Subject: Legs for walking experiments with adjustable joint stiffness

Hello,

Our research group studies how people stiffen and relax their joints as they walk. We need one robot, a pair of motor-driven legs at about three quarters of adult size, for our own laboratory. No second one is planned this year or next. We will take it apart and change it often.

The legs move only fore and aft. Our boom, a 48.3 mm tube arriving from the left, holds them upright and brings 24 V at up to 60 A and one Ethernet line. They walk indoors on a 600 mm wide treadmill, so they must be narrower than that, boom excepted. The hips should sit 600 to 800 mm above the floor. Total mass, with the boom's end, must stay under 25 kg.

Hip, knee and ankle need power. We want 60° forward and 50° back at the hip, 60° of knee bend, and 15° up and 60° down at the ankle, at 200°/s with the foot in the air. The robot must hold a squat on both legs with the knees bent 60°, and stand on one leg with the knee bent 25°. A stumble may put 44 N·m on any of these joints.

Stiffness must be adjustable while walking: from 40 or softer to at least 150 N·m/rad at knee and ankle, and from 120 to 600 at the hip. A full change may take 1.5 s, and the setting must hold without power. We need to read joint position, spring deflection and stiffness setting.

The foot, at most 250 mm long, should give and roll like ours, and report load under heel, ball and toes. A torso and joint dampers may come later; please leave places for them.

We have £12,000 for material, bought parts and outside work. Our workshop turns, mills, welds, bends sheet and prints plastics; local firms cast, mould, grind, cut plate, wind springs and make circuit boards.

Regards

# The design

**What the joints must carry**

I size the drives at the 25 kg limit. In the 60° squat each foot carries 123 N. With feet flat and the ankle bent 20° up, the knee stands 310·sin 20° = 106 mm ahead of the ankle, so it needs at most 13 N·m. On one leg, bent 25°, it is 245 N × 67 mm = 16.5 N·m. So each joint needs 16.5 N·m continuously. Standing on the ball of one foot, 121 mm ahead of the ankle, takes 30 N·m briefly. Two links of 310 mm and an 80 mm ankle put the hip at 700 mm.

**Stiffness by leverage**

Two opposed motors with non-linear springs could set both position and stiffness. That takes six more gearmotors of 0.94 kg. Even after dropping the small adjusting motors it adds 5 kg to an estimated 22 kg, which breaks the mass limit.

I put one motor in series with a spring and change the spring's lever arm instead. Stiffness is then k·r², so a range of 40 to 150 N·m/rad needs the radius to grow only 1.94 times, with ordinary linear springs.

The carriage needs room beside the shaft, which sets the least radius at 32.5 mm. At knee and ankle it reaches 78 mm. The spring must then lie between 150/0.078² = 24.7 N/mm and 40/0.0325² = 37.9 N/mm; I take 29.76. That gives 31 to 181 N·m/rad. The hip reaches 86.5 mm with 94.54 N/mm, which gives 100 to 707.

**The arm inside each joint**

The motor turns a keyed arm with two parallel bars. A carriage slides along them: two mounts joined by guide rods, and between them a block with a wave spring on each side. The block's pivot shaft ends in nuts that run in slots in the joint's other link.

At knee and ankle the block moves 19.65 mm before a spigot stops it. With 0.5 mm of preload the spring then pushes 29.76 × 20.15 = 600 N, or 45 N·m at the stiffest setting. If the bars share this through the tie at their ends, each takes 300 N at 71 mm above the grip of its socket, about 490 MPa in the thinner one, and 530 at the hip's stop. Hence hardened hollow shafting. That bar is 7.7 mm in diameter and its partner 7.94, so small errors in spacing don't bind the carriage.

The arm bases are 7075, milled and broached for two keys, because the keys, two counted as one and a half, press on them at about 160 MPa at 44 N·m.

**19 N·m from a 42 mm gearhead**

Strain-wave units on the joint axes would be compact, but six of them would take too much of £12,000, and the arm already fills the axis. I use stock 150 W brushed motors with 113:1 planetary gearheads, set beside the joint and driving by chain.

The motor gives 0.177 × 113 × 0.72 = 14.4 N·m at the gearhead. Equal sprockets would leave 13 N·m at the joint. With 10 and 15 teeth it is 14.4 × 1.5 × 0.9 = 19.4 N·m, and 30.4 at the gearhead's 22.5 N·m peak. At 7,580 rpm the joint turns at 268°/s.

At that peak the chain pulls 22.5/0.0154 = 1,460 N, much for a gearhead's overhung shaft. A bridge over the sprocket holds a 6804 bearing at the shaft's outer end, which takes about two thirds of it. Gearhead, carrier and bridge slide together to tension the chain.

The motors lie across the legs. They reach up to 115 mm outside their leg's middle, which the treadmill's width allows.

**Setting the radius and keeping it**

Each mechanism has two Tr10 × 2 leadscrews, one per side plate, turned by one belt so that both nuts keep in step. The thread's lead angle is 4°, so it locks at friction above about 0.07. A 50 W flat motor, geared 16:44, moves the carriage at 64 mm/s. The hip's 54 mm takes 0.85 s.

**Plates rather than housings**

Milled or cast link housings would need costly set-ups or patterns for one robot. I make the links as pairs of 6 mm 6061 plates, laser-cut and then drilled, reamed and tapped, with the nuts' slots milled. Cross plates join them, and sawn square tube stiffens shin and pelvis. The plates stay flat and easy to replace.

The shin straddles the thigh and the foot straddles the shin. Each 1.4 mm gap takes a 1 mm bush flange and 0.4 mm of play. Joint shafts are 42CrMo4, turned and ground, in plastic bushes. Nuts are phosphor bronze on C45 screws. The small driver brackets are printed.

**A foot in three pieces**

A stiff foot would be simpler, but would not roll. Heel, midfoot and toe are hinged, with torsion springs at both hinges. The arch pair gives about 24 N·m/rad. Some 160 N on the ball brings it to its stop, and the plates take the rest. Six rubber pads press on force sensors under heel, ball and toe. The foot is 208 mm long.

**Boards, leads and places kept free**

Each joint has its own controller, fed through a 20 A fuse. One encoder reads the gearhead's shaft, another the spring deflection, and a slide potentiometer the carriage. Leads cross the joints near their axes, and those from the pelvis to the shins are tied to the inner thigh plates. An eight-port switch on the pelvis joins the six boards, the computer and the boom's line. Rings above the hips wait for torso motors; shaft stubs and spare eyes wait for dampers.

**Stacking and service**

The thigh starts with its inner plate on the bench. Cross plates, flat motors and complete arms follow, then the outer plate, leadscrews and belts. Shin, heel and pelvis sides go over the shafts. Each gearmotor is built with its carrier, sprocket and bridge and pushed in from the inner side. It comes out the same way, once the other leg is swung aside or, at the hips, the legs are parted. Three M10 studs join the legs.

**Against the brief**

- Quantity: met; one robot, with no moulds or patterns.
- Hip height: met, 700 mm within 600 to 800.
- Width: met, about 450 mm over the motors and 520 mm with leads, under 600.
- Mass: 19.3 kg budgeted, about 22 kg estimated link by link; to be weighed.
- Ranges: met; hip 70° forward and 60° back, knee 70°, ankle 20° up and 80° down, against 60° and 50°, 60°, and 15° and 60°. Spring swing uses part of this, and the controller limits the sum.
- Speed: 268°/s at 7,580 rpm, and 7,580/90/2.2 × 6 = 230°/s with the gearing that the stumble calls for, but only without load: 0.177 N·m at that speed would be 140 W, from 24 V × 5.8 A = 139 W. What the swinging leg leaves of it, against 200°/s, has to be worked out.
- Squat and one-leg stand: torque met, at 13 and 16.5 N·m against 19.4. Below a radius of about 34 mm the one-leg stand rests on the spring stops. The ankle's 20° puts the hips 93 mm behind the ankles in the squat, so balance there has to be worked out from the links' masses, then tested.
- 44 N·m stumble: missed at the gearhead. It would see about 26 N·m against its 22.5 N·m peak. The current limit lets the motor give way, but a sharp blow must be tested. The joint's sprocket must grow from 15 to 22 teeth, which leaves the gearhead 44/2.2 = 20 N·m even without friction, and the gearheads must change to about 90:1 to keep the speed; the sprocket's room, a wider bridge and the chain's length have to be worked out. The shaft between its opposite keyways also needs a sum at 44 N·m, as do the leadscrews' bearings, which share 44/0.0259 × sin 37.2° = 1,030 N at the softest setting.
- Stiffness ranges: 31 to 181 and 100 to 707 N·m/rad from the springs alone. Met at knee and ankle, where the give of bars and shaft leaves about 165, and at the hip's soft end, past the first degree of deflection; within it both preloaded springs act and double the figure. The hip's upper end is probably missed: the bars' bending may bring it down to about 600, and the shaft's twist, at some 4,200 N·m/rad, to 600 × 4,200/4,800 = 525. Thicker bars, or a spring of up to 113 N/mm, which keeps the soft end under 120, must be worked out, then tested.
- Stiffness change: met, 0.85 s of the 1.5 s, plus starting and stopping. At full soft deflection the carriage needs about 360 N, above the motor's continuous 251 N but below its 514 N peak; the time under that load is to be tested.
- Holding without power: expected from the thread; to be tested under vibration.
- Measurements and foot length: met, the latter with 208 mm of 250. Load sensing: not shown; a pad may carry 245/2 = 123 N, and the load at which its shoulders land and bypass the sensor is still to be found. How well the foot rolls is to be tested.
- Boom and supply: the tube fits. Six drives at 9.2 A take up to 55 A, so not every stiffness motor may run at that moment; the controllers have to be programmed for that.
- Places for torso and dampers: met.
- Cost: not costed; quotes must be set against the £12,000 before release. Plate links, stock gearmotors and chains serve it.

Weak spots: there are no brakes, so the legs sink when power is cut. An adjustable strap from the pelvis to a fixed point above the treadmill must catch the robot just below its squat, and carry it whenever someone works on the legs. Its two lower ends hook into an eye in each torso plate with 8 mm steel links. The squat holds the hips at 609 mm, so a strap that tightens at 600 lets them drop 100 mm from straight legs. If it then stretches 25 mm, 25 kg pull with 2 × 245 × 125/25 = 2,450 N. Even on one eye that is 2,450/(8 × 4) = 77 MPa under the link, which the 4 mm plate bears, as 6061-T6 yields at about 240 MPa. A nylon strap with that much stretch has still to be chosen, and the laboratory has to find an anchorage that carries the pull. Only the straight knee has a hard stop among the driven ranges. The other ends need stops too, which aren't in the model yet. A straight leg held fully forward takes about 30 N·m, so that is a pose to pass through.

The model that follows still has the 113:1 gearheads and the 15-tooth sprockets. I'm holding back its release for both, and for the hip's upper stiffness and the missing stops.

design.py (build123d, millimetres) builds the pieces and their assembly, and ends with product, the parts list, where each made piece names the folder of its shop programs. Part 1 of 4:

FILE: design.py
"""Two planar legs whose six joints are driven through springs of adjustable leverage."""

import math
from collections import defaultdict, namedtuple
from contextlib import contextmanager

from build123d import *


# ---------------------------------------------------------------- skeleton
THIGH, SHIN, ANKLE_HEIGHT, LEG_SPACING = 310, 310, 80, 220
THIGH_LEAN, SHIN_LEAN = 10, -14  # degrees by which each link points forward, as it stands
HIP_RANGE, KNEE_RANGE, ANKLE_RANGE = (-60, 70), (-70, 0), (-80, 20)  # from the straight leg, forward is positive
ARCH_RANGE, TOE_RANGE = (-60, 20), (-90, 50)

# ---------------------------------------------------------------- plates, measured across the leg from its middle
PLATE, THICK_PLATE = 6, 8
BOX, BOX_WALL = 63.5, 3.2  # 2.5 in square tube
FLANGE, SHAFT_PLAY, ROD_PLAY, GUIDE_PLAY, RING_PLAY, LOOSE, BUSH_PRESS = 1, 0.04, 0.06, 0.1, 0.1, 0.2, 0.06  # bush flanges and fits
END_PLAY, SIDE_PLAY, PIVOT_PLAY = 0.1, 0.4, 0.5  # set by hand; between cut links, a side; at each end of a pivot shaft
SHIN_IN = BOX / 2  # the pelvis plates stand like the shin's
SHIN_OUT = SHIN_IN + PLATE
THIGH_OUT = SHIN_IN - FLANGE - SIDE_PLAY
THIGH_IN = THIGH_OUT - PLATE
FOOT_IN = SHIN_OUT + FLANGE + SIDE_PLAY
FOOT_OUT = FOOT_IN + PLATE
CLEAR = {3: 3.4, 4: 4.5, 5: 5.5, 6: 6.6, 10: 10.5}  # clearance holes, ISO 273
TAP_DRILL, PITCHES = {3: 2.5, 4: 3.3, 5: 4.2, 6: 5, 10: 8.5}, {3: 0.5, 4: 0.7, 5: 0.8, 6: 1, 10: 1.5}
TAP_RUN_OUT, BREAK, COUNTERSINK = 2.5, 0.5, {3: 6.8, 4: 9, 6: 13.5}  # under a blind thread; the lead-in of shafts and rods; screw seats, ISO 10642
DOWEL, DOWEL_LENGTH, DOWEL_HOLE = 3, 10, 5  # dowels, ISO 2338, line up the two plates of each link
BEARING_PLAY, BEARING_GAP = 0.01, 0.2  # of a shaft in a ball bearing; between its two rings

# ---------------------------------------------------------------- joint shaft and chain drive
# This first build has no dampers: the shafts' stubs and the eyes of the damper supports stand empty.
SHAFT, SHAFT_SEAT, SPACER_OUTSIDE, SHAFT_STUB = 12, 14, 16, 10
# Square-ended keys, DIN 6885 B, two in each hub of a joint shaft and one at the gearhead: 70 to 90 MPa at the rated torque, 110 to 140 at the peak.
# Arm base and motor sprocket are bonded as well, and have no play
KEY, KEY_DEPTH, KEY_TOP, ARM_KEY, SPROCKET_KEY = 4, 2.5, 7.8, 20, 18
CIRCLIPS = {12: (11.5, 1, 1.8, 3.3, 3.4, 3.3, 1.7), 8: (7.6, 0.8, 1.5, 3.2, 2.4, 1.8, 1.2)}  # DIN 471: groove, thickness, back, lug height and width, gap, holes
CHAIN_PITCH, CHAIN_ROLLER, CHAIN_PIN, CHAIN_HEIGHT = 9.525, 6.35, 3.28, 8.26  # ISO 606 06B-1
CHAIN_WIDTHS = (5.72, 8.53, 10.8, 13.5)  # inside, over inner links, over outer links, over the pins
MOTOR_SPROCKET, JOINT_SPROCKET = (10, 34.3, 20), (15, 49.3, 24)  # teeth, tips, hub
TOOTH_WIDTH, SPROCKET_LENGTH, HIP_LINKS, LEG_LINKS = 5.3, 19, 32, 28
HIP_MOTOR_ANGLE, KNEE_MOTOR_ANGLE, ANKLE_MOTOR_ANGLE = 122, -90, -4  # seen from the joint, up from forward
CHAIN_PLANE, KEY_PLANE, SHAFT_END = 13, 19.5, 30  # out from the face of the inner plate
GEARHEAD, GEARHEAD_LENGTH, MOTOR, MOTOR_LENGTH, MOTOR_CAP = 42, 70, 40, 71, 5
GEARHEAD_SEAMS, SEAM = (29, 43, 57), 0.5  # between the stages
GEARHEAD_FACE, GEARHEAD_PILOT, GEARHEAD_CIRCLE, GEARHEAD_SHAFT, GEARHEAD_TAP = 12, 28, 35, 29.5, 10
MOTOR_HOLE = GEARHEAD + 1
CARRIER, SLACKEN, TIGHTEN = 4, 0.5, 1.5  # gearhead, carrier and bridge slide so far as one, which takes up 3 mm of chain
BRIDGE_LEG, BRIDGE_INSIDE, BRIDGE_OUTSIDE, BRIDGE_CLEAR, BRIDGE_HEIGHT, BRIDGE_STEP, BRIDGE_STEP_WIDTH, BOLT_WASHER = 26, 45, 65, 17, 25, 0.5, 12, 1
BRIDGE_BOLT, BRIDGE_SCREWS, BRIDGE_DOWELS, JACK, JACK_AT, ENCODER_SCREWS = 5, 27.5, -9, (4, 10), 4, 13.5
HUB_BEARING, SCREW_BEARING, SCREW_BEARING_FLANGE = (20, 23.8, 32, 7), (6, 8.2, 13, 5), 15  # 6804 and F686: bore, inner ring, outside, width
HUB_SEAT, SCREW_SEAT = HUB_BEARING[2] - 0.02, SCREW_BEARING[2] - 0.01  # N7 and M7
RING, RING_WIDTH, READER_AT, READER_SCREWS = 20, 6, 16, 5  # deflection encoder

# ---------------------------------------------------------------- spring mechanism, measured along the link from its joint
SOFTEST, STOP_TORQUE = 32.5, 44
MOUNT, MOUNT_THICK, MOUNT_CORNER, PIVOT_BLOCK = 38, 13, 8, 8
SPIGOT, SPIGOT_HEIGHT = 12, 11.35  # the springs' hard stop
WAVE_SPRING, WAVE_BORE, WAVE_PRELOAD = 38, 27, 0.5
BAR, BAR_BORE, BAR_LENGTH, BAR_SEAT, BAR_BUSH, BAR_TAP = 8, 3, 111, 10, 12, 9
# Above its foot one bar of each arm is ground to slide in its pressed bush; the other is thinner, and leaves the carriage's width 0.14 either way
RUNNING_BAR, FLOATING_BAR, BAR_FOOT = BAR - ROD_PLAY, 7.7, 18
# Two screwed guide rods and two plain pilot rods fill the springs' bore from mount to mount, so an idle spring stays within 0.4 of their axis
GUIDE, GUIDE_AT, GUIDE_TAP, GUIDE_SEAT = 5, (7, 8.2), 7, 3
PIVOT, PIVOT_BREAK = 6, 0.3
BASE_THICK, TIE_THICK, TIE_EYE, TIE_WAIST = 20, 4, 6.5, 6
TIE_BLEND = 6  # the tie bends to and fro with the bars, so its waist runs into the eyes without a notch
LEADSCREW, LEAD, THREAD_ROOT, THREAD_GROOVE, THREAD_ANGLE, THREAD_CHAMFER = 10, 2, 7.5, 0.6, 30, 1.3  # Tr10 x 2, ISO 2904
JOURNAL, CENTRE_HOLE = SCREW_BEARING[0], 1.7
NUT_FLATS, NUT_LENGTH, NUT_FLOOR, NUT_BORE, NUT_ROOT, BACKLASH = 19, 14.8, 6.1, 8, 10.5, 0.15
NUT_INNER, NUT_OUTER, NUT_SHOULDER, NUT_TOP = 11.5, 8, 2.5, 6  # its flats reach through the plate, so the pivot loads them squarely
NUT_MOUTH = 10.8  # countersunk, so that the thread starts without a feather edge
SCREW_PROUD = 4.5  # the leadscrew's axis, outside the plate's face
NEAR_SUPPORT, FAR_SUPPORT, SUPPORT_SCREWS, SUPPORT_HALF, SUPPORT_FOOT, SUPPORT_BOSS = 21, 98, 14, 18, 5, 8
DAMPER_EYE = (30, 15, 10.5, 12)  # behind the leadscrew, off the plate, outer radius, hole
SLOT, SLOT_CORNER = NUT_FLATS + 0.1, 3  # milled, and greased like the thread
BELT_SLOT, BELT_SLOT_FROM, BELT_SLOT_TO = 42, 103, 131.5  # it clears the belt's slanting strand; the belt goes on through the 2 mm between a pulley and the slot's end
MOTOR_PLATE_AT, MOTOR_PLATE_SCREWS, FLAT_OFFSET = 136, 18, 22
MOTOR_PLATE_DOWELS = {THIGH_OUT: [0], SHIN_OUT: [-26, 26]}
MOTOR_PLATE_WINDOW = (5, 6, 12)  # its distance from the back edge, its front edge, its distance from the ends
FLAT_MOTOR, FLAT_LENGTH, FLAT_PILOT, FLAT_CIRCLE, FLAT_SHAFT, FLAT_SHAFT_LENGTH = 42.8, 21.3, 16, 22, 4, 24
FLAT_BOARD, FLAT_TAB, FLAT_SCREWS = (3.5, 5.1), 34, (60, 180, 300)
BELT_PITCH, BELT_WIDTH, BELT_PLANE, BELT_LAND, BELT_BACK, BELT_TOOTH = 2, 6, 125, 0.254, 0.38, 0.7  # GT2
SCREW_PULLEY, MOTOR_PULLEY = (44, 31, 16, 7), (16, 13, 12, 5)  # teeth, flange, hub, hub length
PULLEY_FACE = 9  # over both flanges
IDLER, IDLER_THROW, IDLER_HEIGHT = 13, 1, 13  # an eccentric roller tightens each belt and lays six teeth on the motor's pulley
IDLER_AT, IDLER_WAY = {THIGH_OUT: (11.4, -7.8), SHIN_OUT: (12, -8)}, 45
POT_MIDDLE, POT_LENGTH, POT_TRAVEL, POT_FACE, POT_DEPTH, POT_WIDTH, POT_LUGS, POT_PIN = 59.5, 75, 60, 20, 7, 9, (15, 29.5), 3


class Mechanism:
    """The sizes in which the hip's spring mechanism differs from that of knee and ankle."""

    def __init__(self, name, travel, rate, stiffest, turns, strip):
        self.name, self.travel, self.rate, self.stiffest, self.turns, self.strip = name, travel, rate, stiffest, turns, strip
        self.spring = SPIGOT_HEIGHT + travel
        self.mount = PIVOT_BLOCK / 2 + self.spring
        self.bar = self.mount + MOUNT_THICK / 2
        self.tie = stiffest + MOUNT / 2
        self.swing = math.degrees(math.asin(travel / SOFTEST))


# At the hard stop the springs' strip bears 1490 and 1580 MPa of its 1850; they are solid at 4.2 and 10.9.
HIP = Mechanism("Hip", travel=6.15, rate=94.54, stiffest=86.5, turns=7, strip=0.605)
LEG = Mechanism("Leg", travel=19.65, rate=29.76, stiffest=78, turns=19, strip=0.575)
HIP_SETTING, KNEE_SETTING, ANKLE_SETTING = 72, 74, 58  # spring radius as it stands
HIP_BASE_TOP, HIP_BASE_RADIUS, HIP_BASE_BACK, LEG_BASE_TOP, LEG_BASE_BACK = 12, 35, 31, 6.7, 18
LEG_HUB, SPRING_RELIEF = (9, 8), 14  # the hub's upper corner; the channel that clears the idle spring in the softest full swing

# ---------------------------------------------------------------- links, as (forward, up) from their upper joint
THIGH_TOP, LINK_END = 46, 34
THIGH_TIE_AT, THIGH_TIE_HEIGHT, THIGH_TIE_SCREWS = (41, -2), 16, 4
THIGH_SLOT_AT, THIGH_SLOT = (27, -61), (52, 8)
LEAD_TIE_AT, LEAD_TIE_EDGE, BUNDLE = -76, 43.4, 9  # cable ties through these slots hold the leads that run down the thigh
KNEE_STOP_SCREWS = [(-7, -42.5), (17, -42.5)]
SHIN_BOX_TOP, SHIN_BOX_WINDOW, WINDOW_CORNER = -96.5, (44, 24), 3.5
SHIN_SIDE_WINDOW, SHIN_BACK_WINDOW = (52, 49), (-122, 40, 48)  # lightening in the box: its size, under the plates; height and size, behind
BOARD_MIDDLE, BOARD_HOLES, BOARD_WIDTH, BOARD_ENDS, BOARD_THICK = -132.5, (42, 59), 62, (-45.5, 35), 1.6
HIP_STANDOFF, KNEE_STANDOFF, ANKLE_STANDOFF = (8, 4), (12, 10), (18, 6)  # height, length of the male thread
STANDOFF_TAP, TERMINAL_PITCH = 6.5, 5  # supply and motor plug in from the side: XT30, one male and one female
BOARD_SOCKETS = {  # each socket's mouth above the board, and the way it faces
    "supply": ((32, -18.5, 2.5), (1, 0, 0)), "motor": ((37, -4, 2.5), (1, 0, 0)), "network": ((-31, -15, 6.5), (-1, 0, 0)),
    "force": ((21.5, -45, 2.5), (0, -1, 0)), "carriage": ((-14.5, -45, 2.5), (0, -1, 0)), "driver": ((-25, -45, 2.5), (0, -1, 0)),
    "arm": ((27, 14, 6), (0, 0, 1)), "spring": ((-27, 14, 6), (0, 0, 1))}
BOARD_PEGS = [(3.25, [(-20.05, -9.3), (-20.05, -20.7)]), (3, [(-25, -41.7)])]  # for the network and driver sockets
BRACKET_SCREWS, DRIVER_SCREWS, BRACKET_HALF, BRACKET_FOOT, BRACKET_HEIGHT, SHIN_BRACKET = 14, 6, 5, 5, 10, -150
DRIVER_BOARD = (46, 36)
STUD, STUDS, STUD_SPACER, STUD_SPACER_BORE = 10, [(49, 57), (47, 105), (-16, 104)], 14, 11
STUD_NUT, STUD_WASHER = 8.4, 2
PILLAR_SCREW, PILLAR_TAP, STUD_DEPTH = 6, 17, 14.5  # the upper studs end in two pillars of the right hip
PELVIS_FRONT, PELVIS_TOP, PELVIS_BOX_BACK, TORSO_AXIS, PELVIS_BOARD = 73, 128, -26, (-3, 169), 28.5
PELVIS_INNER, PELVIS_OUTER = LEG_SPACING / 2 - SHIN_OUT, LEG_SPACING / 2 + SHIN_OUT
TORSO_PLATE = 4
STRAP_EYE, STRAP_EYE_AT = 10, (28, 141)  # in each torso plate, for an 8 mm link of the strap that catches the robot
TORSO_GAP = (2 * PELVIS_INNER - 2 * TORSO_PLATE) / 3
PELVIS_SIDE_WINDOWS = [((19, 82), (80, 22)), ((15.5, 109.5), (39, 23))]  # lightening in the box, under the plates: middle and size
PELVIS_TOP_WINDOW, PELVIS_BOTTOM_WINDOW = (50, 47), (50, 78)  # under the board, and over the thigh
PELVIS_DOWELS = [(-17, 119), (65, 74)]  # in the walls of the box
CAPACITOR, CAPACITORS_AT = (16, 30), [(-2, 138), (15, 138)]
UNIT_SCREWS, IMU_SCREWS = [(-12, 68), (20, 68)], [(2, 105), (28, 105)]
BOOM, BOOM_WALL, BOOM_LENGTH, BOOM_PLATE, BOOM_BOLTS, BOOM_FLANGE, BOOM_SOCKET = 48.3, 1.6, 440, 222, 90, 10, 78
BOOM_AXIS = (STUDS[2][0], STUDS[2][1] + BOOM_BOLTS / 2)
CONNECTOR, CONNECTOR_AT = (16, 25, 62), 560
SWITCH, SWITCH_BOTTOM, PORT_PITCH, PORT, SWITCH_TIES = (158, 27, 101), 30, 16, (11.8, 8.2, 14), 48

# ---------------------------------------------------------------- foot, as (forward, up) from the ankle
SENSOR, PAD, PAD_LENGTH, PADS_AT = 0.5, 3, 22, (16, 121, 167)  # the middle pad lies under the toe pin, so the toe stays flat under load
PAD_ROOT, PAD_NECK, PAD_KEY, PAD_GAP = 18, 15, 3, 0.5  # each pad is dovetailed into its plate and only presses on the sensor in the notch's root
SENSOR_LEADS, LEAD_SLEEVE = ((26, -66), (144, -71.5)), (3.2, 4.6)  # their holes in the heel and toe plates, and the sleeve in each
SENSOR_TAILS = (0, 8.5, 0)  # ahead of each pad's middle: the lead under the toe pin keeps clear of the arch link as the toe folds down
SOLE = PAD - ANKLE_HEIGHT
ARCH_AXIS, TOE_AXIS, ARCH_LOBE, TOE_LOBE, LOBE_GAP, FOOT_PIN, FOOT_SEAT = (63, -52), (121, -63), 11, 10, 0.6, 8, 10
HEEL_MOTOR_LOBE, ARCH_UPPER_FACE, ARCH_LOWER_FACE, TOE_UPPER_FACE, ARCH_STOP = 29, 42, -25, 45, 28  # the stop faces point at their pins
TOE_REAR_FACE, TOE_SPUR, TOE_RELIEF = 215, 16, 21  # the toe plate reaches behind its pin for the pad, and the mid plate gives it room
MEMBER_TILT = 15
HEEL_MEMBERS = [((5.7, -61.8), 22, 6.5), ((42, -51.3), 28, 9.5)]  # middle, height, screws either side of the middle
MID_MEMBER, TOE_BAR = ((135, -37), 18, 4.5), ((172, -64), 20, 4.5)
MID_SLIT, MID_SLITS = (53, 3), (0.5, 5.5)
LINK_SCREWS, BLOCK_SCREWS, BLOCK = [(83, -55.7), (95, -58.1)], [(111, -39), (120, -39)], (17, 13)
# A pair of arch springs gives 24 N m/rad: three quarters of the robot's weight on one ball bring the arch to its stop, which takes the rest
ARCH_WIRE, ARCH_COIL, ARCH_TURNS, ARCH_PITCH, ARCH_LEGS, ARCH_START, ARBOR, LEG_EYE = 4.8, 26, 5, 5, (26, 80), 29, 18, 5.5
TOE_WIRE, TOE_COIL, TOE_TURNS, TOE_PITCH, TOE_LEGS, TOE_START, WIRE_CAP = 1.8, 11, 6.25, 1.9, (58, 61), 29, 6
ARCH_PRELOAD, TOE_PRELOAD = -2.5, -1  # degrees: wound so much less than they sit, they carry the forefoot's share of the standing robot

UP = (Align.CENTER, Align.CENTER, Align.MIN)
DOWN = (Align.CENTER, Align.CENTER, Align.MAX)


# ================================================================ drawing aids
def polar(radius, angle, about=(0, 0)):
    return about[0] + radius * math.cos(math.radians(angle)), about[1] + radius * math.sin(math.radians(angle))


def pair(x, y):
    return [(-x, y), (x, y)]


def tangents(circles):
    """For each circle (x, y, r), the direction of the normal where the line to the next one leaves it."""
    return [math.degrees(math.atan2(b[1] - a[1], b[0] - a[0]) - math.acos((a[2] - b[2]) / math.dist(a[:2], b[:2])))
            for a, b in zip(circles, circles[1:] + circles[:1])]


def wrapped(*circles):
    """The face inside a line that runs anticlockwise round circles (x, y, r): r < 0 is a hollow, 0 a sharp corner."""
    normals, edges = tangents(circles), []
    for k, (x, y, r) in enumerate(circles):
        arrive, leave, after = normals[k - 1], normals[k], circles[(k + 1) % len(circles)]
        if r:
            turn = (leave - arrive) % 360 if r > 0 else -((arrive - leave) % 360)
            edges.append(Edge.make_three_point_arc(*[polar(r, arrive + turn * t, (x, y)) for t in (0, 0.5, 1)]))
        edges.append(Edge.make_line(polar(r, leave, (x, y)), polar(after[2], leave, after)))
    return Face(Wire(edges))


def window(corners, radius):
    """A polygon with rounded corners."""
    outline = Wire.make_polygon(corners)
    face = Face(outline)
    face = face if face.normal_at().Z > 0 else Face(Wire.make_polygon(corners[::-1]))
    return face.fillet_2d(radius, face.vertices())


def kidney(about, inner, outer, start, end, radius):
    """A curved window between two radii and two angles."""
    edges = [Edge.make_three_point_arc(*[polar(outer, a, about) for a in (start, (start + end) / 2, end)]),
             Edge.make_line(polar(outer, end, about), polar(inner, end, about)),
             Edge.make_three_point_arc(*[polar(inner, a, about) for a in (end, (start + end) / 2, start)]),
             Edge.make_line(polar(inner, start, about), polar(outer, start, about))]
    face = Face(Wire(edges))
    return face.fillet_2d(radius, face.vertices())


def sector(about, radius, start, end):
    rim = [polar(radius, a, about) for a in (start, (start + end) / 2, end)]
    return Face(Wire([Edge.make_line(about, rim[0]), Edge.make_three_point_arc(*rim), Edge.make_line(rim[2], about)]))


def holes(*groups):
    """Through holes along z, as (diameter, places), for subtracting."""
    return [Solid.make_cylinder(d / 2, 200, Plane((x, y, -100))) for d, places in groups for x, y in places]


def bore(d, depth, at, along):
    return Solid.make_cylinder(d / 2, depth, Plane(at, z_dir=along))


def tapped(d, depth, at, along):
    """A blind tapped hole, with the tap drill's run-out."""
    return bore(d, depth, at, along).fuse(bore(TAP_DRILL[d], depth + TAP_RUN_OUT, at, along)).clean()


def countersink(d, at, along):
    return Solid.make_cone(COUNTERSINK[d] / 2, CLEAR[d] / 2, (COUNTERSINK[d] - CLEAR[d]) / 2, Plane(at, z_dir=along))


def sprocket_radius(sprocket):
    return CHAIN_PITCH / 2 / math.sin(math.pi / sprocket[0])


def chain_run(links):
    """The centres at which a chain of so many links is taut, and the angle by which its strands close in on the motor."""
    step, slope = sprocket_radius(JOINT_SPROCKET) - sprocket_radius(MOTOR_SPROCKET), 0
    for _ in range(6):
        wraps = (JOINT_SPROCKET[0] * (180 + 2 * slope) + MOTOR_SPROCKET[0] * (180 - 2 * slope)) / 360
        strand = (links - wraps) / 2 * CHAIN_PITCH
        slope = math.degrees(math.atan2(step, strand))
    return math.hypot(strand, step), slope


HIP_MOTOR, KNEE_MOTOR = polar(chain_run(HIP_LINKS)[0], HIP_MOTOR_ANGLE), polar(chain_run(LEG_LINKS)[0], KNEE_MOTOR_ANGLE)
ANKLE_MOTOR = polar(chain_run(LEG_LINKS)[0], ANKLE_MOTOR_ANGLE)
BOARD_SCREWS = [(x * BOARD_HOLES[0] / 2, y * BOARD_HOLES[1] / 2) for x in (-1, 1) for y in (-1, 1)]
BOX_SCREWS = [(x, BOARD_MIDDLE + y) for x, y in BOARD_SCREWS]
THIGH_TIE_HOLES = [p for step in (-1, 1) for p in pair(THIGH_TIE_AT[0], THIGH_TIE_AT[1] + step * THIGH_TIE_SCREWS)]
SHIN_BOX_BOTTOM = MOTOR_PLATE_AT + THICK_PLATE / 2 - SHIN


def gearhead_screws(about, angle):
    return [polar(GEARHEAD_CIRCLE / 2, angle + 45 + 90 * k, about) for k in range(4)]


def sliding_hole(d, about, angle):
    """A slot for what slides along angle to tighten a chain."""
    return wrapped((*polar(-SLACKEN, angle, about), d / 2), (*polar(TIGHTEN, angle, about), d / 2))


def bridge_bolts(about, angle):
    return [polar(BRIDGE_SCREWS, angle + turn, about) for turn in (-90, 90)]


def idler_screw(face):
    return polar(-IDLER_THROW, IDLER_WAY, IDLER_AT[face])


def member_screws(member, tilt=MEMBER_TILT):
    middle, _, apart = member
    return [polar(apart * way, 90 + tilt, middle) for way in (-1, 1)]


def motor_plate_dowels(face, joint, way):
    return [(x, joint + way * MOTOR_PLATE_AT) for x in MOTOR_PLATE_DOWELS[face]]


def screw_slot(joint, way):
    """The slot in which a nut runs, and its wider end for the belt. The link runs from the joint along way."""
    half = [(SLOT / 2, NEAR_SUPPORT - PLATE / 2), (SLOT / 2, BELT_SLOT_FROM), (BELT_SLOT / 2, BELT_SLOT_FROM), (BELT_SLOT / 2, BELT_SLOT_TO)]
    return window([(x, joint + way * d) for x, d in half + [(-x, d) for x, d in half[::-1]]], SLOT_CORNER)


def mechanism_holes(joint, way, pot_side):
    """Bush seat and screw holes that a spring mechanism needs in a plate of its link."""
    small = pair(SUPPORT_SCREWS, NEAR_SUPPORT) + pair(SUPPORT_SCREWS, FAR_SUPPORT) + pair(READER_SCREWS, -READER_AT)
    small += [(pot_side * POT_LUGS[0], POT_MIDDLE + end * POT_LUGS[1]) for end in (-1, 1)]
    groups = [(SHAFT_SEAT, [(0, 0)]), (3, small), (CLEAR[4], pair(MOTOR_PLATE_SCREWS, MOTOR_PLATE_AT))]
    return holes(*[(d, [(x, joint + way * y) for x, y in places]) for d, places in groups])


# ================================================================ pelvis
def pelvis_plate(inner, stud_holes):
    """Side plate with the hip motor's lobe behind and the torso motor's ring on top."""
    with BuildPart() as plate:
        with BuildSketch():
            add(wrapped((0, 0, 17.5), (42, 11, -20), (PELVIS_FRONT - 15, 50, 15), (PELVIS_FRONT - 2, PELVIS_TOP - 2, 2), (42, PELVIS_TOP + 18, -18),
                        (*TORSO_AXIS, 26.5), (-42, 137, -11), (*HIP_MOTOR, 47), (-48, 3, -26)))
            for start, end in ((100, 200), (224, 275), (287, 345)) if inner else ((100, 178), (190, 275), (287, 345)):
                add(kidney(HIP_MOTOR, 28 if inner else 27, 39, start, end, 4), mode=Mode.SUBTRACT)
            add(sliding_hole(MOTOR_HOLE, HIP_MOTOR, HIP_MOTOR_ANGLE), mode=Mode.SUBTRACT)
            add(window([(8, 75), (27, 75), (35, 43), (7, 17)], 4), mode=Mode.SUBTRACT)
            add(window([(-9, 49), (-25, 34), (-4, 15)], 2.5), mode=Mode.SUBTRACT)
        extrude(amount=PLATE / 2, both=True)
        add(holes((SHAFT_SEAT, [(0, 0)]), (DOWEL, PELVIS_DOWELS), *[(d, [p]) for d, p in zip(stud_holes, STUDS)]), mode=Mode.SUBTRACT)
        if inner:
            add(holes((BRIDGE_BOLT, bridge_bolts(HIP_MOTOR, HIP_MOTOR_ANGLE))), mode=Mode.SUBTRACT)
            add(holes((GEARHEAD_PILOT, [TORSO_AXIS]), (CLEAR[4], gearhead_screws(TORSO_AXIS, 45))), mode=Mode.SUBTRACT)
        else:
            add(holes((MOTOR_HOLE, [TORSO_AXIS])), mode=Mode.SUBTRACT)
    return plate.part


def make_inner_pelvis_plate():
    return pelvis_plate(True, [CLEAR[STUD]] * 3)


def make_left_pelvis_plate():
    return pelvis_plate(False, [CLEAR[STUD]] * 3)


def make_right_pelvis_plate():
    with BuildPart() as plate:
        add(pelvis_plate(False, [CLEAR[STUD]] + [CLEAR[PILLAR_SCREW]] * 2))
        add([countersink(PILLAR_SCREW, (x, y, PLATE / 2), (0, 0, -1)) for x, y in STUDS[1:]], mode=Mode.SUBTRACT)
    return plate.part


def make_torso_plate():
    with BuildPart() as plate:
        with BuildSketch():
            add(wrapped((*STUDS[0], 13), (*STUDS[1], 13), (*TORSO_AXIS, 23), (-20, 104, 13), (-18, 70, 12)))
            add(window([(-12, 115), (40, 115), (4, 148)], 4), mode=Mode.SUBTRACT)
            add(window([(-24, 76), (52, 74), (52, 94), (-24, 94)], 4), mode=Mode.SUBTRACT)
        extrude(amount=TORSO_PLATE / 2, both=True)
        add(holes((CLEAR[STUD], STUDS), (GEARHEAD_PILOT + LOOSE, [TORSO_AXIS]), (CLEAR[3], UNIT_SCREWS), (3, IMU_SCREWS), (STRAP_EYE, [STRAP_EYE_AT])), mode=Mode.SUBTRACT)
    return plate.part


def make_boom_plate():
    top = (BOOM_AXIS[0], BOOM_AXIS[1] + BOOM_BOLTS / 2)
    with BuildPart() as plate:
        with BuildSketch():
            add(wrapped((*STUDS[0], 14), (STUDS[1][0] - 8, 128, 24), (*top, 16), (*BOOM_AXIS, 34), (*STUDS[2], 16), (8, 62, -20)))
        extrude(amount=PLATE / 2, both=True)
        add(holes((CLEAR[STUD], STUDS + [top]), (BOOM, [BOOM_AXIS])), mode=Mode.SUBTRACT)  # the large hole lies under the flange
    return plate.part


def make_pelvis_box():
    """Open to the front, between the two plates of a hip, on two of their spacers; the hip's controller stands on it."""
    with BuildPart() as box:
        with BuildSketch(Plane.YZ.offset(PELVIS_BOX_BACK)):
            with Locations((PELVIS_TOP - BOX / 2, 0)):
                Rectangle(BOX, BOX)
                Rectangle(BOX - 2 * BOX_WALL, BOX - 2 * BOX_WALL, mode=Mode.SUBTRACT)
        extrude(amount=PELVIS_FRONT - PELVIS_BOX_BACK)
        with BuildSketch():
            for middle, size in PELVIS_SIDE_WINDOWS:
                with Locations(middle):
                    RectangleRounded(*size, WINDOW_CORNER)
        extrude(amount=BOX, both=True, mode=Mode.SUBTRACT)
        for top, middle, size in ((PELVIS_TOP, PELVIS_BOARD, PELVIS_TOP_WINDOW), (PELVIS_TOP - BOX + BOX_WALL, (PELVIS_FRONT + PELVIS_BOX_BACK) / 2, PELVIS_BOTTOM_WINDOW)):
            with BuildSketch(Plane.ZX.offset(top)):
                with Locations((0, middle)):
                    RectangleRounded(*size, WINDOW_CORNER)
        extrude(amount=-BOX_WALL, mode=Mode.SUBTRACT)
        add(holes((STUD_SPACER + LOOSE, STUDS[1:]), (DOWEL, PELVIS_DOWELS)), mode=Mode.SUBTRACT)
        add([bore(3, BOX_WALL, (PELVIS_BOARD + y, PELVIS_TOP, x), (0, -1, 0)) for x, y in BOARD_SCREWS], mode=Mode.SUBTRACT)
    return box.part


def tube(outside, inside, length):
    with BuildPart() as part:
        with BuildSketch():
            Circle(outside / 2)
            Circle(inside / 2, mode=Mode.SUBTRACT)
        extrude(amount=length)
    return part.part


def make_torso_spacer():
    return tube(STUD_SPACER, STUD_SPACER_BORE, TORSO_GAP)


def make_hip_spacer():
    return tube(STUD_SPACER, STUD_SPACER_BORE, BOX)


def make_hip_pillar():
    return rod(STUD_SPACER, BOX, [STUD, PILLAR_SCREW], PILLAR_TAP, 0)


def make_boom_tube():
    return tube(BOOM, BOOM - 2 * BOOM_WALL, BOOM_LENGTH)


# ================================================================ thigh and shin
def make_thigh_plate():
    """One plate for all four sides, so the tie screws' seats are sunk from both faces."""
    with BuildPart() as plate:
        with BuildSketch():
            add(wrapped((0, 0, THIGH_TOP), (0, -THIGH, LINK_END), (LINK_END - 3, 3 - THIGH - LINK_END, 3)))
            add([screw_slot(0, -1), screw_slot(-THIGH, 1)], mode=Mode.SUBTRACT)
            add([kidney((0, 0), 22, 34, start, start + 112, 4) for start in (98, -30)], mode=Mode.SUBTRACT)
            with Locations(*pair(*THIGH_SLOT_AT)):
                SlotOverall(*THIGH_SLOT, rotation=90, mode=Mode.SUBTRACT)
        extrude(amount=PLATE / 2, both=True)
        add(mechanism_holes(0, -1, 1) + mechanism_holes(-THIGH, 1, 1), mode=Mode.SUBTRACT)
        add(holes((16, [(0, -THIGH / 2)]), (3, pair(BRACKET_SCREWS, -THIGH / 2)), (CLEAR[3], THIGH_TIE_HOLES)), mode=Mode.SUBTRACT)
        add(holes((DOWEL, motor_plate_dowels(THIGH_OUT, 0, -1) + motor_plate_dowels(THIGH_OUT, -THIGH, 1))), mode=Mode.SUBTRACT)
        add([countersink(3, (x, y, face * PLATE / 2), (0, 0, -face)) for x, y in THIGH_TIE_HOLES for face in (-1, 1)], mode=Mode.SUBTRACT)
    return plate.part


def shin_plate(inner):
    with BuildPart() as plate:
        with BuildSketch():
            add(wrapped((0, 0, 17), (-42, -18, -25), (-4, -72, 35), (0, -SHIN, LINK_END), (4, -72, 35), (42, -18, -25)))
            add([screw_slot(-SHIN, 1), sliding_hole(MOTOR_HOLE, KNEE_MOTOR, KNEE_MOTOR_ANGLE)], mode=Mode.SUBTRACT)
            if inner:
                corners = [(4, -102), (14, -102), (14, -110), (30, -110), (30, -155), (14, -155), (14, -164), (4, -164)]
                for points, radius in ((corners, 3), ([(32, -84), (32, -102), (19, -96)], 1.5)):
                    add([window([(side * x, y) for x, y in points], radius) for side in (-1, 1)], mode=Mode.SUBTRACT)
        extrude(amount=PLATE / 2, both=True)
        add(mechanism_holes(-SHIN, 1, -1), mode=Mode.SUBTRACT)
        add(holes((SHAFT_SEAT, [(0, 0)]), (CLEAR[4], KNEE_STOP_SCREWS), (CLEAR[3], BOX_SCREWS), (DOWEL, motor_plate_dowels(SHIN_OUT, -SHIN, 1))), mode=Mode.SUBTRACT)
        if inner:
            add(holes((BRIDGE_BOLT, bridge_bolts(KNEE_MOTOR, KNEE_MOTOR_ANGLE))), mode=Mode.SUBTRACT)
    return plate.part


def make_inner_shin_plate():
    return shin_plate(True)


def make_outer_shin_plate():
    return shin_plate(False)


def make_knee_stop():
    """The squared end of a thigh plate lands on its top edge when the knee is straight."""
    with BuildPart() as stop:
        with BuildSketch():
            add(window([(-14, -49), (27, -49), (27, -LINK_END), (6, -LINK_END), (-14, -LINK_END - 3)], 1.5))
        extrude(amount=PLATE / 2, both=True)
        add(holes((4, KNEE_STOP_SCREWS)), mode=Mode.SUBTRACT)
    return stop.part


def make_shin_box():
    """Stiffens the shin; the ankle's flat motor looks out of its window."""
    with BuildPart() as box:
        with BuildSketch(Plane.XZ.offset(-SHIN_BOX_TOP)):
            Rectangle(BOX, BOX)
            Rectangle(BOX - 2 * BOX_WALL, BOX - 2 * BOX_WALL, mode=Mode.SUBTRACT)
        extrude(amount=SHIN_BOX_TOP - SHIN_BOX_BOTTOM)
        with BuildSketch(Plane.YZ.offset(BOX / 2)):
            with Locations((SHIN_BOX_BOTTOM, 0)):
                RectangleRounded(2 * SHIN_BOX_WINDOW[1], SHIN_BOX_WINDOW[0], WINDOW_CORNER)
        with BuildSketch(Plane.YZ.offset(BOX_WALL - BOX / 2)):
            with Locations((SHIN_BACK_WINDOW[0], 0)):
                RectangleRounded(*SHIN_BACK_WINDOW[1:], WINDOW_CORNER)
        extrude(amount=-BOX_WALL, mode=Mode.SUBTRACT)
        with BuildSketch():
            with Locations((0, BOARD_MIDDLE)):
                RectangleRounded(*SHIN_SIDE_WINDOW, WINDOW_CORNER)
        extrude(amount=BOX, both=True, mode=Mode.SUBTRACT)
        add(holes((3, BOX_SCREWS)), mode=Mode.SUBTRACT)
        add([bore(3, BOX_WALL, (-BOX / 2, SHIN_BRACKET, z), (1, 0, 0)) for z in (-BRACKET_SCREWS, BRACKET_SCREWS)], mode=Mode.SUBTRACT)
    return box.part


def cross_member(half, height, thick, apart, thread, depth, cut_outs=(), extra=(), eyes=(), dowelled=False):
    """A strip between two side plates, with two tapped holes in each end. Eyes on its lower edge take the legs of springs."""
    with BuildPart() as member:
        with BuildSketch():
            Rectangle(2 * half, height)
            for eye in eyes:
                add(eye)
            for cut_out in cut_outs:
                add(cut_out, mode=Mode.SUBTRACT)
        extrude(amount=thick / 2, both=True)
        add([tapped(thread, depth, (end * half, y, 0), (-end, 0, 0)) for end in (-1, 1) for y in (-apart, apart)] + holes(*extra), mode=Mode.SUBTRACT)
        if dowelled:
            add([bore(DOWEL, DOWEL_HOLE, (end * half, 0, 0), (-end, 0, 0)) for end in (-1, 1)], mode=Mode.SUBTRACT)
    return member.part


def make_thigh_tie():
    """The hip's spring mounts pass inside it in the softest full swing."""
    return cross_member(THIGH_IN, THIGH_TIE_HEIGHT, PLATE, THIGH_TIE_SCREWS, 3, 11)


def motor_plate(face, back):
    """Cross member that carries a flat motor and the idler of its belt."""
    half, (rim, front, ends) = face - PLATE, MOTOR_PLATE_WINDOW
    with BuildPart() as plate:
        with BuildSketch():
            with Locations((-back, 0)):
                Rectangle(back + 37, 2 * half, align=(Align.MIN, Align.CENTER))
            with Locations((front, 0)):
                RectangleRounded(front + back - rim, 2 * (half - ends), WINDOW_CORNER, align=(Align.MAX, Align.CENTER), mode=Mode.SUBTRACT)
        extrude(amount=THICK_PLATE / 2, both=True)
        screws = [polar(FLAT_CIRCLE / 2, a, (FLAT_OFFSET, 0)) for a in FLAT_SCREWS]
        add(holes((FLAT_PILOT, [(FLAT_OFFSET, 0)]), (CLEAR[3], screws), (3, [idler_screw(face)])), mode=Mode.SUBTRACT)
        add([tapped(4, 7.5, (x, end * half, 0), (0, -end, 0)) for end in (-1, 1) for x in (-MOTOR_PLATE_SCREWS, MOTOR_PLATE_SCREWS)], mode=Mode.SUBTRACT)
        add([bore(DOWEL, DOWEL_HOLE, (x, end * half, 0), (0, -end, 0)) for end in (-1, 1) for x in MOTOR_PLATE_DOWELS[face]], mode=Mode.SUBTRACT)
    return plate.part


def make_thigh_motor_plate():
    return motor_plate(THIGH_OUT, 25)


def make_shin_motor_plate():
    return motor_plate(SHIN_OUT, BOX / 2)


def make_driver_bracket():
    """Holds a brushless driver square to the link."""
    with BuildPart() as bracket:
        Box(2 * (BRACKET_SCREWS + BRACKET_HALF), 2 * BRACKET_HALF, BRACKET_FOOT, align=UP)
        Box(2 * DRIVER_SCREWS + 8, 2 * BRACKET_HALF, BRACKET_HEIGHT, align=UP)
        add(holes((CLEAR[3], pair(BRACKET_SCREWS, 0))), mode=Mode.SUBTRACT)
        add([bore(2.3, 2 * BRACKET_HALF, (x, BRACKET_HALF, BRACKET_HEIGHT / 2), (0, -1, 0)) for x in (-DRIVER_SCREWS, DRIVER_SCREWS)], mode=Mode.SUBTRACT)
    return bracket.part


def make_controller_board():
    with BuildPart() as board:
        with BuildSketch():
            with Locations((0, sum(BOARD_ENDS) / 2)):
                Rectangle(BOARD_WIDTH, BOARD_ENDS[1] - BOARD_ENDS[0])
        extrude(amount=BOARD_THICK)
        add(holes((3.2, BOARD_SCREWS), *BOARD_PEGS), mode=Mode.SUBTRACT)
    return board.part


# ================================================================ joint shaft and drive
def keyway(z, length, side=1):
    """For a square-ended key of this length, on the +x or -x side of a shaft along z."""
    with BuildPart(mode=Mode.PRIVATE) as cutter:
        with BuildSketch(Plane((side * (SHAFT / 2 - KEY_DEPTH), 0, z), x_dir=(0, 0, 1), z_dir=(side, 0, 0))):
            SlotOverall(length + KEY, KEY)
        extrude(amount=KEY)
    return cutter.part


def groove(d, start):
    """The ring that a circlip's groove takes out of a shaft, from start along +z."""
    root, thick = CIRCLIPS[d][:2]
    return bore(d + 1, thick + RING_PLAY, (0, 0, start), (0, 0, 1)).cut(bore(root, thick + RING_PLAY, (0, 0, start), (0, 0, 1)))


def joint_shaft(face):
    """z runs outward from the middle of the leg; face is the outside of the plates that carry the motor."""
    with BuildPart() as shaft:
        with Locations((0, 0, -face - SHAFT_END)):
            Cylinder((SHAFT - SHAFT_PLAY) / 2, 2 * face + SHAFT_END + SHAFT_STUB, align=UP)
        chamfer(shaft.edges().filter_by(GeomType.CIRCLE), BREAK)
        add([groove(SHAFT, face + FLANGE), groove(SHAFT, BASE_THICK / 2)], mode=Mode.SUBTRACT)
        add([keyway(z, length, side) for z, length in ((0, ARM_KEY), (-face - KEY_PLANE, SPROCKET_KEY)) for side in (-1, 1)], mode=Mode.SUBTRACT)
    return shaft.part


def make_joint_shaft():
    return joint_shaft(SHIN_OUT)


def make_ankle_shaft():
    return joint_shaft(FOOT_OUT)


SPROCKET_SPACER = CHAIN_PLANE - TOOTH_WIDTH / 2 - FLANGE - END_PLAY


def make_sprocket_spacer():
    return tube(SPACER_OUTSIDE, SHAFT + LOOSE, SPROCKET_SPACER)


RING_SPACER = THIGH_IN - FLANGE - RING_WIDTH - BASE_THICK / 2  # one in the thigh, two in the shin


def make_ring_spacer():
    return tube(SPACER_OUTSIDE, SHAFT + LOOSE, RING_SPACER)


BRIDGE_PINS = [(BRIDGE_DOWELS, y) for _, y in bridge_bolts((0, 0), 0)]
ENCODER_FEET = [(way * ENCODER_SCREWS, way * ENCODER_SCREWS) for way in (-1, 1)]


def bridge_outline():
    """Round the gearhead's axis, with the joint toward -x."""
    x, y, middle = BRIDGE_LEG / 2 - 3, BRIDGE_OUTSIDE / 2 - 3, (0, 0, GEARHEAD / 2)
    return wrapped(middle, (x, y, 3), (-x, y, 3), middle, (-x, -y, 3), (x, -y, 3))


def bolt_slots():
    return [sliding_hole(CLEAR[BRIDGE_BOLT], p, 180) for p in bridge_bolts((0, 0), 0)]


def make_gearhead_carrier():
    """Takes the gearhead's pilot and the bridge's dowels, and slides on the inner plate."""
    with BuildPart() as carrier:
        with BuildSketch():
            add(bridge_outline())
            add(bolt_slots(), mode=Mode.SUBTRACT)
        extrude(amount=CARRIER / 2, both=True)
        add(holes((GEARHEAD_PILOT, [(0, 0)]), (CLEAR[4], gearhead_screws((0, 0), 0)), (DOWEL, BRIDGE_PINS)), mode=Mode.SUBTRACT)
        add([countersink(4, (x, y, CARRIER / 2), (0, 0, -1)) for x, y in gearhead_screws((0, 0), 0)], mode=Mode.SUBTRACT)
    return carrier.part


BEARING_LIP = HUB_BEARING[2] - 3


def make_sprocket_bridge():
    """Straddles the chain, and its bearing takes two thirds of the pull. A jack screw in each leg bears on the bolt, and keeps the chain taut."""
    with BuildPart() as bridge:
        with BuildSketch():
            add(bridge_outline())
            add(bolt_slots(), mode=Mode.SUBTRACT)
        extrude(amount=BRIDGE_HEIGHT)
        Box(2 * GEARHEAD, BRIDGE_INSIDE, BRIDGE_CLEAR, align=UP, mode=Mode.SUBTRACT)
        with Locations(*[(x, y, BRIDGE_HEIGHT) for x, y in bridge_bolts((0, 0), 0)]):
            Box(2 * GEARHEAD, BRIDGE_STEP_WIDTH, BRIDGE_STEP, align=DOWN, mode=Mode.SUBTRACT)
        add(holes((BEARING_LIP, [(0, 0)]), (3, ENCODER_FEET)) + [bore(HUB_SEAT, HUB_BEARING[3], (0, 0, BRIDGE_CLEAR), (0, 0, 1))], mode=Mode.SUBTRACT)
        for x, y in BRIDGE_PINS:
            add([bore(DOWEL, DOWEL_LENGTH - CARRIER + 1, (x, y, 0), (0, 0, 1)), bore(JACK[0], BRIDGE_LEG, (0, y, JACK_AT), (1, 0, 0))], mode=Mode.SUBTRACT)
    return bridge.part


# ================================================================ intermediate arm and spring carriage
BAR_SCREW_AT = {"Hip": 2, "Leg": -4}


def arm_base(mechanism, profile, screw_way, screw_wall):
    """Keyed to the joint shaft on both sides; the bars stand along +y on the floors of their holes. The shaft's set screw comes from screw_way."""
    with BuildPart() as base:
        with BuildSketch():
            add(profile)
            Circle(SHAFT / 2, mode=Mode.SUBTRACT)
            Rectangle(2 * KEY_TOP, KEY, mode=Mode.SUBTRACT)
        extrude(amount=BASE_THICK / 2, both=True)
        for x in (-mechanism.bar, mechanism.bar):
            add(bore(BAR, BAR_LENGTH, (x, mechanism.tie, 0), (0, -1, 0)), mode=Mode.SUBTRACT)
            add(bore(4, BASE_THICK / 2, (x, BAR_SCREW_AT[mechanism.name], 0), (0, 0, 1)), mode=Mode.SUBTRACT)
        add(bore(4, screw_wall, (0, 0, 0), (0, screw_way, 0)), mode=Mode.SUBTRACT)
    return base.part


def hip_base_profile():
    half = HIP.bar + MOUNT_THICK / 2
    with BuildSketch(mode=Mode.PRIVATE) as profile:
        Circle(HIP_BASE_RADIUS)
        Rectangle(2 * half, HIP_BASE_TOP, align=(Align.CENTER, Align.MIN))
        with Locations((0, -HIP_BASE_BACK)):
            Rectangle(2 * half, HIP_BASE_BACK + HIP_BASE_TOP, align=(Align.CENTER, Align.MIN), mode=Mode.INTERSECT)
        add(window([(-8.5, -12), (8.5, -12), (8.5, -26), (-8.5, -26)], 3.2), mode=Mode.SUBTRACT)
        add([window([(side * 12.5, -11), (side * 31, -11), (side * 12.5, -29)], 3.2) for side in (-1, 1)], mode=Mode.SUBTRACT)
        with Locations(*pair(16, 0.5)):
            SlotOverall(14, 7, rotation=90, mode=Mode.SUBTRACT)
    return profile.sketch


def leg_base_profile():
    half, top = LEG.bar + MOUNT_THICK / 2, LEG_BASE_TOP
    right = [(half - 7, 7 - LEG_BASE_BACK, 7), (half, top, 0), (31, top, 0), (20, top, -6), (*LEG_HUB, 0)]
    with BuildSketch(mode=Mode.PRIVATE) as profile:
        add(wrapped(*right, *[(-x, y, r) for x, y, r in right[::-1]]))
        add([window([(side * 17, -14), (side * 34.5, -14), (side * 34.5, 5)], 3.2) for side in (-1, 1)], mode=Mode.SUBTRACT)
        with Locations(*pair(12.5, -9)):
            Circle(3.5, mode=Mode.SUBTRACT)
    return profile.sketch


def make_hip_arm_base():
    return arm_base(HIP, hip_base_profile(), 1, HIP_BASE_TOP)


def make_leg_arm_base():
    with BuildPart() as base:
        add(arm_base(LEG, leg_base_profile(), -1, LEG_BASE_BACK))
        with Locations((0, LEG_BASE_TOP)):
            Box(2 * LEG.mount, MOUNT, SPRING_RELIEF, align=(Align.CENTER, Align.MIN, Align.CENTER), mode=Mode.SUBTRACT)
    return base.part


def rod(d, length, taps=(), depth=0, lead_in=BREAK):
    """A rod from z = 0 down; taps lists the threads in its top and bottom ends."""
    with BuildPart() as part:
        Cylinder(d / 2, length, align=DOWN)
        if lead_in:
            chamfer(part.edges().filter_by(GeomType.CIRCLE), lead_in)
        for thread, z, way in zip(taps, (0, -length), (-1, 1)):
            add(tapped(thread, depth, (0, 0, z), (0, 0, way)), mode=Mode.SUBTRACT)
    return part.part


def arm_bar(running):
    """Hollow shafting from z = 0 down, of the diameter running above its foot."""
    top, foot = running / 2, BAR / 2
    step = [(top, BAR_FOOT - BAR_LENGTH), (foot, BAR_FOOT - BAR_LENGTH)]
    with BuildPart() as bar:
        with BuildSketch(Plane.XZ):
            Polygon((BAR_BORE / 2, 0), (top - BREAK, 0), (top, -BREAK), *step, (foot, BREAK - BAR_LENGTH), (foot - BREAK, -BAR_LENGTH), (BAR_BORE / 2, -BAR_LENGTH), align=None)
        revolve(axis=Axis.Z)
        add(tapped(4, BAR_TAP, (0, 0, 0), (0, 0, -1)), mode=Mode.SUBTRACT)
    return bar.part


def make_arm_bar():
    return arm_bar(RUNNING_BAR)


def make_floating_arm_bar():
    return arm_bar(FLOATING_BAR)


def arm_tie(mechanism):
    with BuildPart() as tie:
        with BuildSketch() as outline:
            Rectangle(2 * mechanism.bar, TIE_WAIST)
            with Locations(*pair(mechanism.bar, 0)):
                Circle(TIE_EYE)
            fillet(outline.vertices().filter_by_position(Axis.X, -mechanism.bar, mechanism.bar), TIE_BLEND)
        extrude(amount=TIE_THICK / 2, both=True)
        add(holes((CLEAR[4], pair(mechanism.bar, 0))), mode=Mode.SUBTRACT)
    return tie.part


def make_hip_arm_tie():
    return arm_tie(HIP)


def make_leg_arm_tie():
    return arm_tie(LEG)


GUIDES = [GUIDE_AT, (-GUIDE_AT[0], -GUIDE_AT[1])]
PILOTS = [(x, -y) for x, y in GUIDES]
PILOT_PRESS_SEAT, PILOT_SLIP_SEAT = GUIDE - 0.1, GUIDE + LOOSE  # the acetal rods are pressed into one mount, and the other comes off them


def spring_mount(pilot_seat):
    """Slides on a bar along x. The spring stands on z = 0, round the four rods; the spigot between them stops the block."""
    with BuildPart() as mount:
        with BuildSketch():
            RectangleRounded(MOUNT, MOUNT, MOUNT_CORNER)
        extrude(amount=-MOUNT_THICK)
        Cylinder(SPIGOT / 2, SPIGOT_HEIGHT, align=UP)
        add(bore(BAR_SEAT, MOUNT, (-MOUNT / 2, 0, -MOUNT_THICK / 2), (1, 0, 0)), mode=Mode.SUBTRACT)
        add(holes((CLEAR[3], GUIDES)), mode=Mode.SUBTRACT)
        add([bore(d, GUIDE_SEAT, (x, y, 0), (0, 0, -1)) for d, rods in ((GUIDE, GUIDES), (pilot_seat, PILOTS)) for x, y in rods], mode=Mode.SUBTRACT)
        add([countersink(3, (x, y, -MOUNT_THICK), (0, 0, 1)) for x, y in GUIDES], mode=Mode.SUBTRACT)
    return mount.part


def make_spring_mount():
    return spring_mount(PILOT_PRESS_SEAT)


def make_mirrored_spring_mount():
    with BuildPart() as mount:
        add(mirror(spring_mount(PILOT_SLIP_SEAT), Plane.XZ, mode=Mode.PRIVATE))
    return mount.part


def make_pivot_block():
    """Slides on the guide rods between the two springs, and carries the pivot shaft along y."""
    with BuildPart() as block:
        with BuildSketch():
            RectangleRounded(MOUNT, MOUNT, 2)
        extrude(amount=PIVOT_BLOCK / 2, both=True)
        add(holes((GUIDE, GUIDES), (CLEAR[GUIDE], PILOTS)) + [bore(PIVOT, MOUNT, (0, -MOUNT / 2, 0), (0, 1, 0))], mode=Mode.SUBTRACT)
    return block.part


def make_hip_guide_rod():
    return rod(GUIDE - GUIDE_PLAY, 2 * (HIP.mount + GUIDE_SEAT), [3, 3], GUIDE_TAP)


def make_leg_guide_rod():
    return rod(GUIDE - GUIDE_PLAY, 2 * (LEG.mount + GUIDE_SEAT), [3, 3], GUIDE_TAP)


def make_hip_pilot_rod():
    return rod(GUIDE, 2 * (HIP.mount + GUIDE_SEAT - LOOSE))


def make_leg_pilot_rod():
    return rod(GUIDE, 2 * (LEG.mount + GUIDE_SEAT - LOOSE))


def pivot_length(face):
    return 2 * (face + SCREW_PROUD - NUT_FLOOR - PIVOT_PLAY)


def make_thigh_pivot_shaft():
    return rod(PIVOT - ROD_PLAY, pivot_length(THIGH_OUT), lead_in=PIVOT_BREAK)


def make_shin_pivot_shaft():
    return rod(PIVOT - ROD_PLAY, pivot_length(SHIN_OUT), lead_in=PIVOT_BREAK)


THREAD_FROM = NEAR_SUPPORT + PLATE / 2 + FLANGE + END_PLAY / 2
THREAD_TO = FAR_SUPPORT - PLATE / 2 - FLANGE - END_PLAY / 2

SCREW_FROM, SCREW_TO = NEAR_SUPPORT - PLATE / 2, BELT_PLANE + PULLEY_FACE / 2


def thread_groove(root, top, width):
    """One right-handed turn of a trapezoidal groove, from z = 0: width at the radius root, and open at the radius top."""
    mouth = width / 2 + abs(top - root) * math.tan(math.radians(THREAD_ANGLE / 2))
    with BuildPart(mode=Mode.PRIVATE) as turn:
        with BuildSketch(Plane.XZ):
            Polygon((root, -width / 2), (top, -mouth), (top, mouth), (root, width / 2), align=None)
        sweep(path=Edge.make_helix(LEAD, LEAD, root), is_frenet=True)
    return turn.part


def make_leadscrew():
    """z is the distance from the joint axis."""
    journal, crest, centre = (JOURNAL - BEARING_PLAY) / 2, LEADSCREW / 2, CENTRE_HOLE * math.tan(math.radians(30))
    turn = thread_groove(THREAD_ROOT / 2, crest + 0.2, THREAD_GROOVE)
    with BuildPart() as screw:
        with BuildSketch(Plane.XZ):
            Polygon((0, SCREW_FROM + CENTRE_HOLE), (centre, SCREW_FROM), (journal - BREAK, SCREW_FROM), (journal, SCREW_FROM + BREAK), (journal, THREAD_FROM),
                    (crest - THREAD_CHAMFER, THREAD_FROM), (crest, THREAD_FROM + THREAD_CHAMFER), (crest, THREAD_TO - THREAD_CHAMFER), (crest - THREAD_CHAMFER, THREAD_TO),
                    (journal, THREAD_TO), (journal, SCREW_TO - BREAK), (journal - BREAK, SCREW_TO), (centre, SCREW_TO), (0, SCREW_TO - CENTRE_HOLE), align=None)
        revolve(axis=Axis.Z)
        add([Pos(0, 0, z) * turn for z in range(int(THREAD_FROM) - 1, int(THREAD_TO) + 1, LEAD)], mode=Mode.SUBTRACT, clean=False)
    return screw.part


POT_PIN_AT, POT_PIN_FLOOR, POT_PIN_HOLE = POT_WIDTH / 2 - SCREW_PROUD, 6, POT_PIN + 0.4


def nut_outline():
    half = [(-NUT_INNER, -NUT_FLATS / 2), (NUT_SHOULDER, -NUT_FLATS / 2), (NUT_OUTER, -NUT_TOP / 2)]
    return window(half + [(x, -y) for x, y in half[::-1]], 0.5)


def make_leadscrew_nut():
    """Its flats run in the plate's slot; the pivot shaft swings in the face at -x, the potentiometer's pin in the flat at +y."""
    turn, turns = thread_groove(NUT_ROOT / 2, NUT_BORE / 2 - 0.2, THREAD_GROOVE + BACKLASH), math.ceil(NUT_LENGTH / 2 / LEAD) + 1
    with BuildPart() as nut:
        with BuildSketch():
            add(nut_outline())
            Circle(NUT_BORE / 2, mode=Mode.SUBTRACT)
        extrude(amount=NUT_LENGTH / 2, both=True)
        chamfer(nut.edges().filter_by(GeomType.CIRCLE).group_by(SortBy.RADIUS)[-1], (NUT_MOUTH - NUT_BORE) / 2)
        add([bore(PIVOT, NUT_FLATS, (-NUT_FLOOR, 0, 0), (-1, 0, 0)), bore(POT_PIN_HOLE, NUT_FLATS, (POT_PIN_AT, POT_PIN_FLOOR, 0), (0, 1, 0))], mode=Mode.SUBTRACT)
        add([Pos(0, 0, (k + 0.5) * LEAD) * turn for k in range(-turns, turns - 1)], mode=Mode.SUBTRACT, clean=False)
    return nut.part


def screw_support(with_eye):
    """Stands on the plate's face, y = 0, with its boss in the slot. The eye is left empty."""
    eye, half = (-DAMPER_EYE[0], DAMPER_EYE[1]), SUPPORT_HALF
    with BuildPart() as support:
        with BuildSketch():
            Rectangle(2 * half, SUPPORT_FOOT, align=(Align.CENTER, Align.MIN))
            with Locations((0, SCREW_PROUD)):
                Circle(SUPPORT_BOSS)
            if with_eye:
                add(wrapped((-half, 0, 0), (-half, SUPPORT_FOOT, 0), (*eye, DAMPER_EYE[2])))
        extrude(amount=PLATE / 2, both=True)
        add(holes((SCREW_SEAT, [(0, SCREW_PROUD)]), (DAMPER_EYE[3], [eye] * with_eye)), mode=Mode.SUBTRACT)
        add([bore(CLEAR[3], SUPPORT_FOOT, (x, 0, 0), (0, 1, 0)) for x in (-SUPPORT_SCREWS, SUPPORT_SCREWS)], mode=Mode.SUBTRACT)
    return support.part


def make_screw_support():
    return screw_support(False)


def make_damper_support():
    return screw_support(True)


# ================================================================ foot
def pad_notch(x):
    """The dovetail of a pad, with its sensor's room."""
    flare = (PAD_ROOT - PAD_NECK) / 2 / (PAD_KEY + PAD_GAP)
    half = [(PAD_NECK / 2, SOLE - PAD_GAP), (PAD_ROOT / 2 + flare * SENSOR, SOLE + PAD_KEY + SENSOR)]
    return Face(Wire.make_polygon([(x + u, y) for u, y in half] + [(x - u, y) for u, y in half[::-1]]))


def heel_plate(inner):
    """The two faces that point at the arch pin stop the mid plate."""
    bolts = bridge_bolts(ANKLE_MOTOR, ANKLE_MOTOR_ANGLE)
    with BuildPart() as plate:
        with BuildSketch():
            add(wrapped((0, 0, 16), (9, SOLE + 28, 28), (28, SOLE + 8, 8), (46, SOLE - 1.5, -10), (*polar(16.5, ARCH_LOWER_FACE + ARCH_RANGE[0], ARCH_AXIS), 0),
                        (*ARCH_AXIS, 0), (*polar(ARCH_STOP, ARCH_UPPER_FACE, ARCH_AXIS), 0), (*ANKLE_MOTOR, HEEL_MOTOR_LOBE), *[(*bolts[1], 6)] * inner, (29, 24, -18)))
            with Locations(ARCH_AXIS):
                Circle(ARCH_LOBE)
            add([sliding_hole(MOTOR_HOLE, ANKLE_MOTOR, ANKLE_MOTOR_ANGLE), pad_notch(PADS_AT[0])], mode=Mode.SUBTRACT)
        extrude(amount=PLATE / 2, both=True)
        add(holes((SHAFT_SEAT, [(0, 0)]), (FOOT_PIN, [ARCH_AXIS]), (DOWEL, [m[0] for m in HEEL_MEMBERS]), *[(CLEAR[4], member_screws(m)) for m in HEEL_MEMBERS]), mode=Mode.SUBTRACT)
        if inner:
            add(holes((BRIDGE_BOLT, bolts), (CLEAR[4], SENSOR_LEADS[:1])), mode=Mode.SUBTRACT)
    return plate.part


def make_inner_heel_plate():
    return heel_plate(True)


def make_outer_heel_plate():
    return heel_plate(False)


def make_mid_plate():
    corners = [ARCH_AXIS, polar(17, ARCH_LOWER_FACE, ARCH_AXIS), (86, -63), (103, -65.5), TOE_AXIS, polar(26, TOE_UPPER_FACE, TOE_AXIS), (140.5, -41.5)]
    with BuildPart() as plate:
        with BuildSketch():
            add(wrapped(*[(*p, 0) for p in corners], (129, -23, 9), (102, -32, -6), (*polar(ARCH_STOP, ARCH_UPPER_FACE - ARCH_RANGE[1], ARCH_AXIS), 0)))
            add(sector(TOE_AXIS, TOE_RELIEF, TOE_REAR_FACE + TOE_RANGE[0], TOE_REAR_FACE), mode=Mode.SUBTRACT)
            for axis, lobe in ((ARCH_AXIS, ARCH_LOBE), (TOE_AXIS, TOE_LOBE)):
                with Locations(axis):
                    Circle(lobe + LOBE_GAP, mode=Mode.SUBTRACT)
        extrude(amount=PLATE / 2, both=True)
        add(holes((CLEAR[3], LINK_SCREWS + BLOCK_SCREWS + member_screws(MID_MEMBER))), mode=Mode.SUBTRACT)
    return plate.part
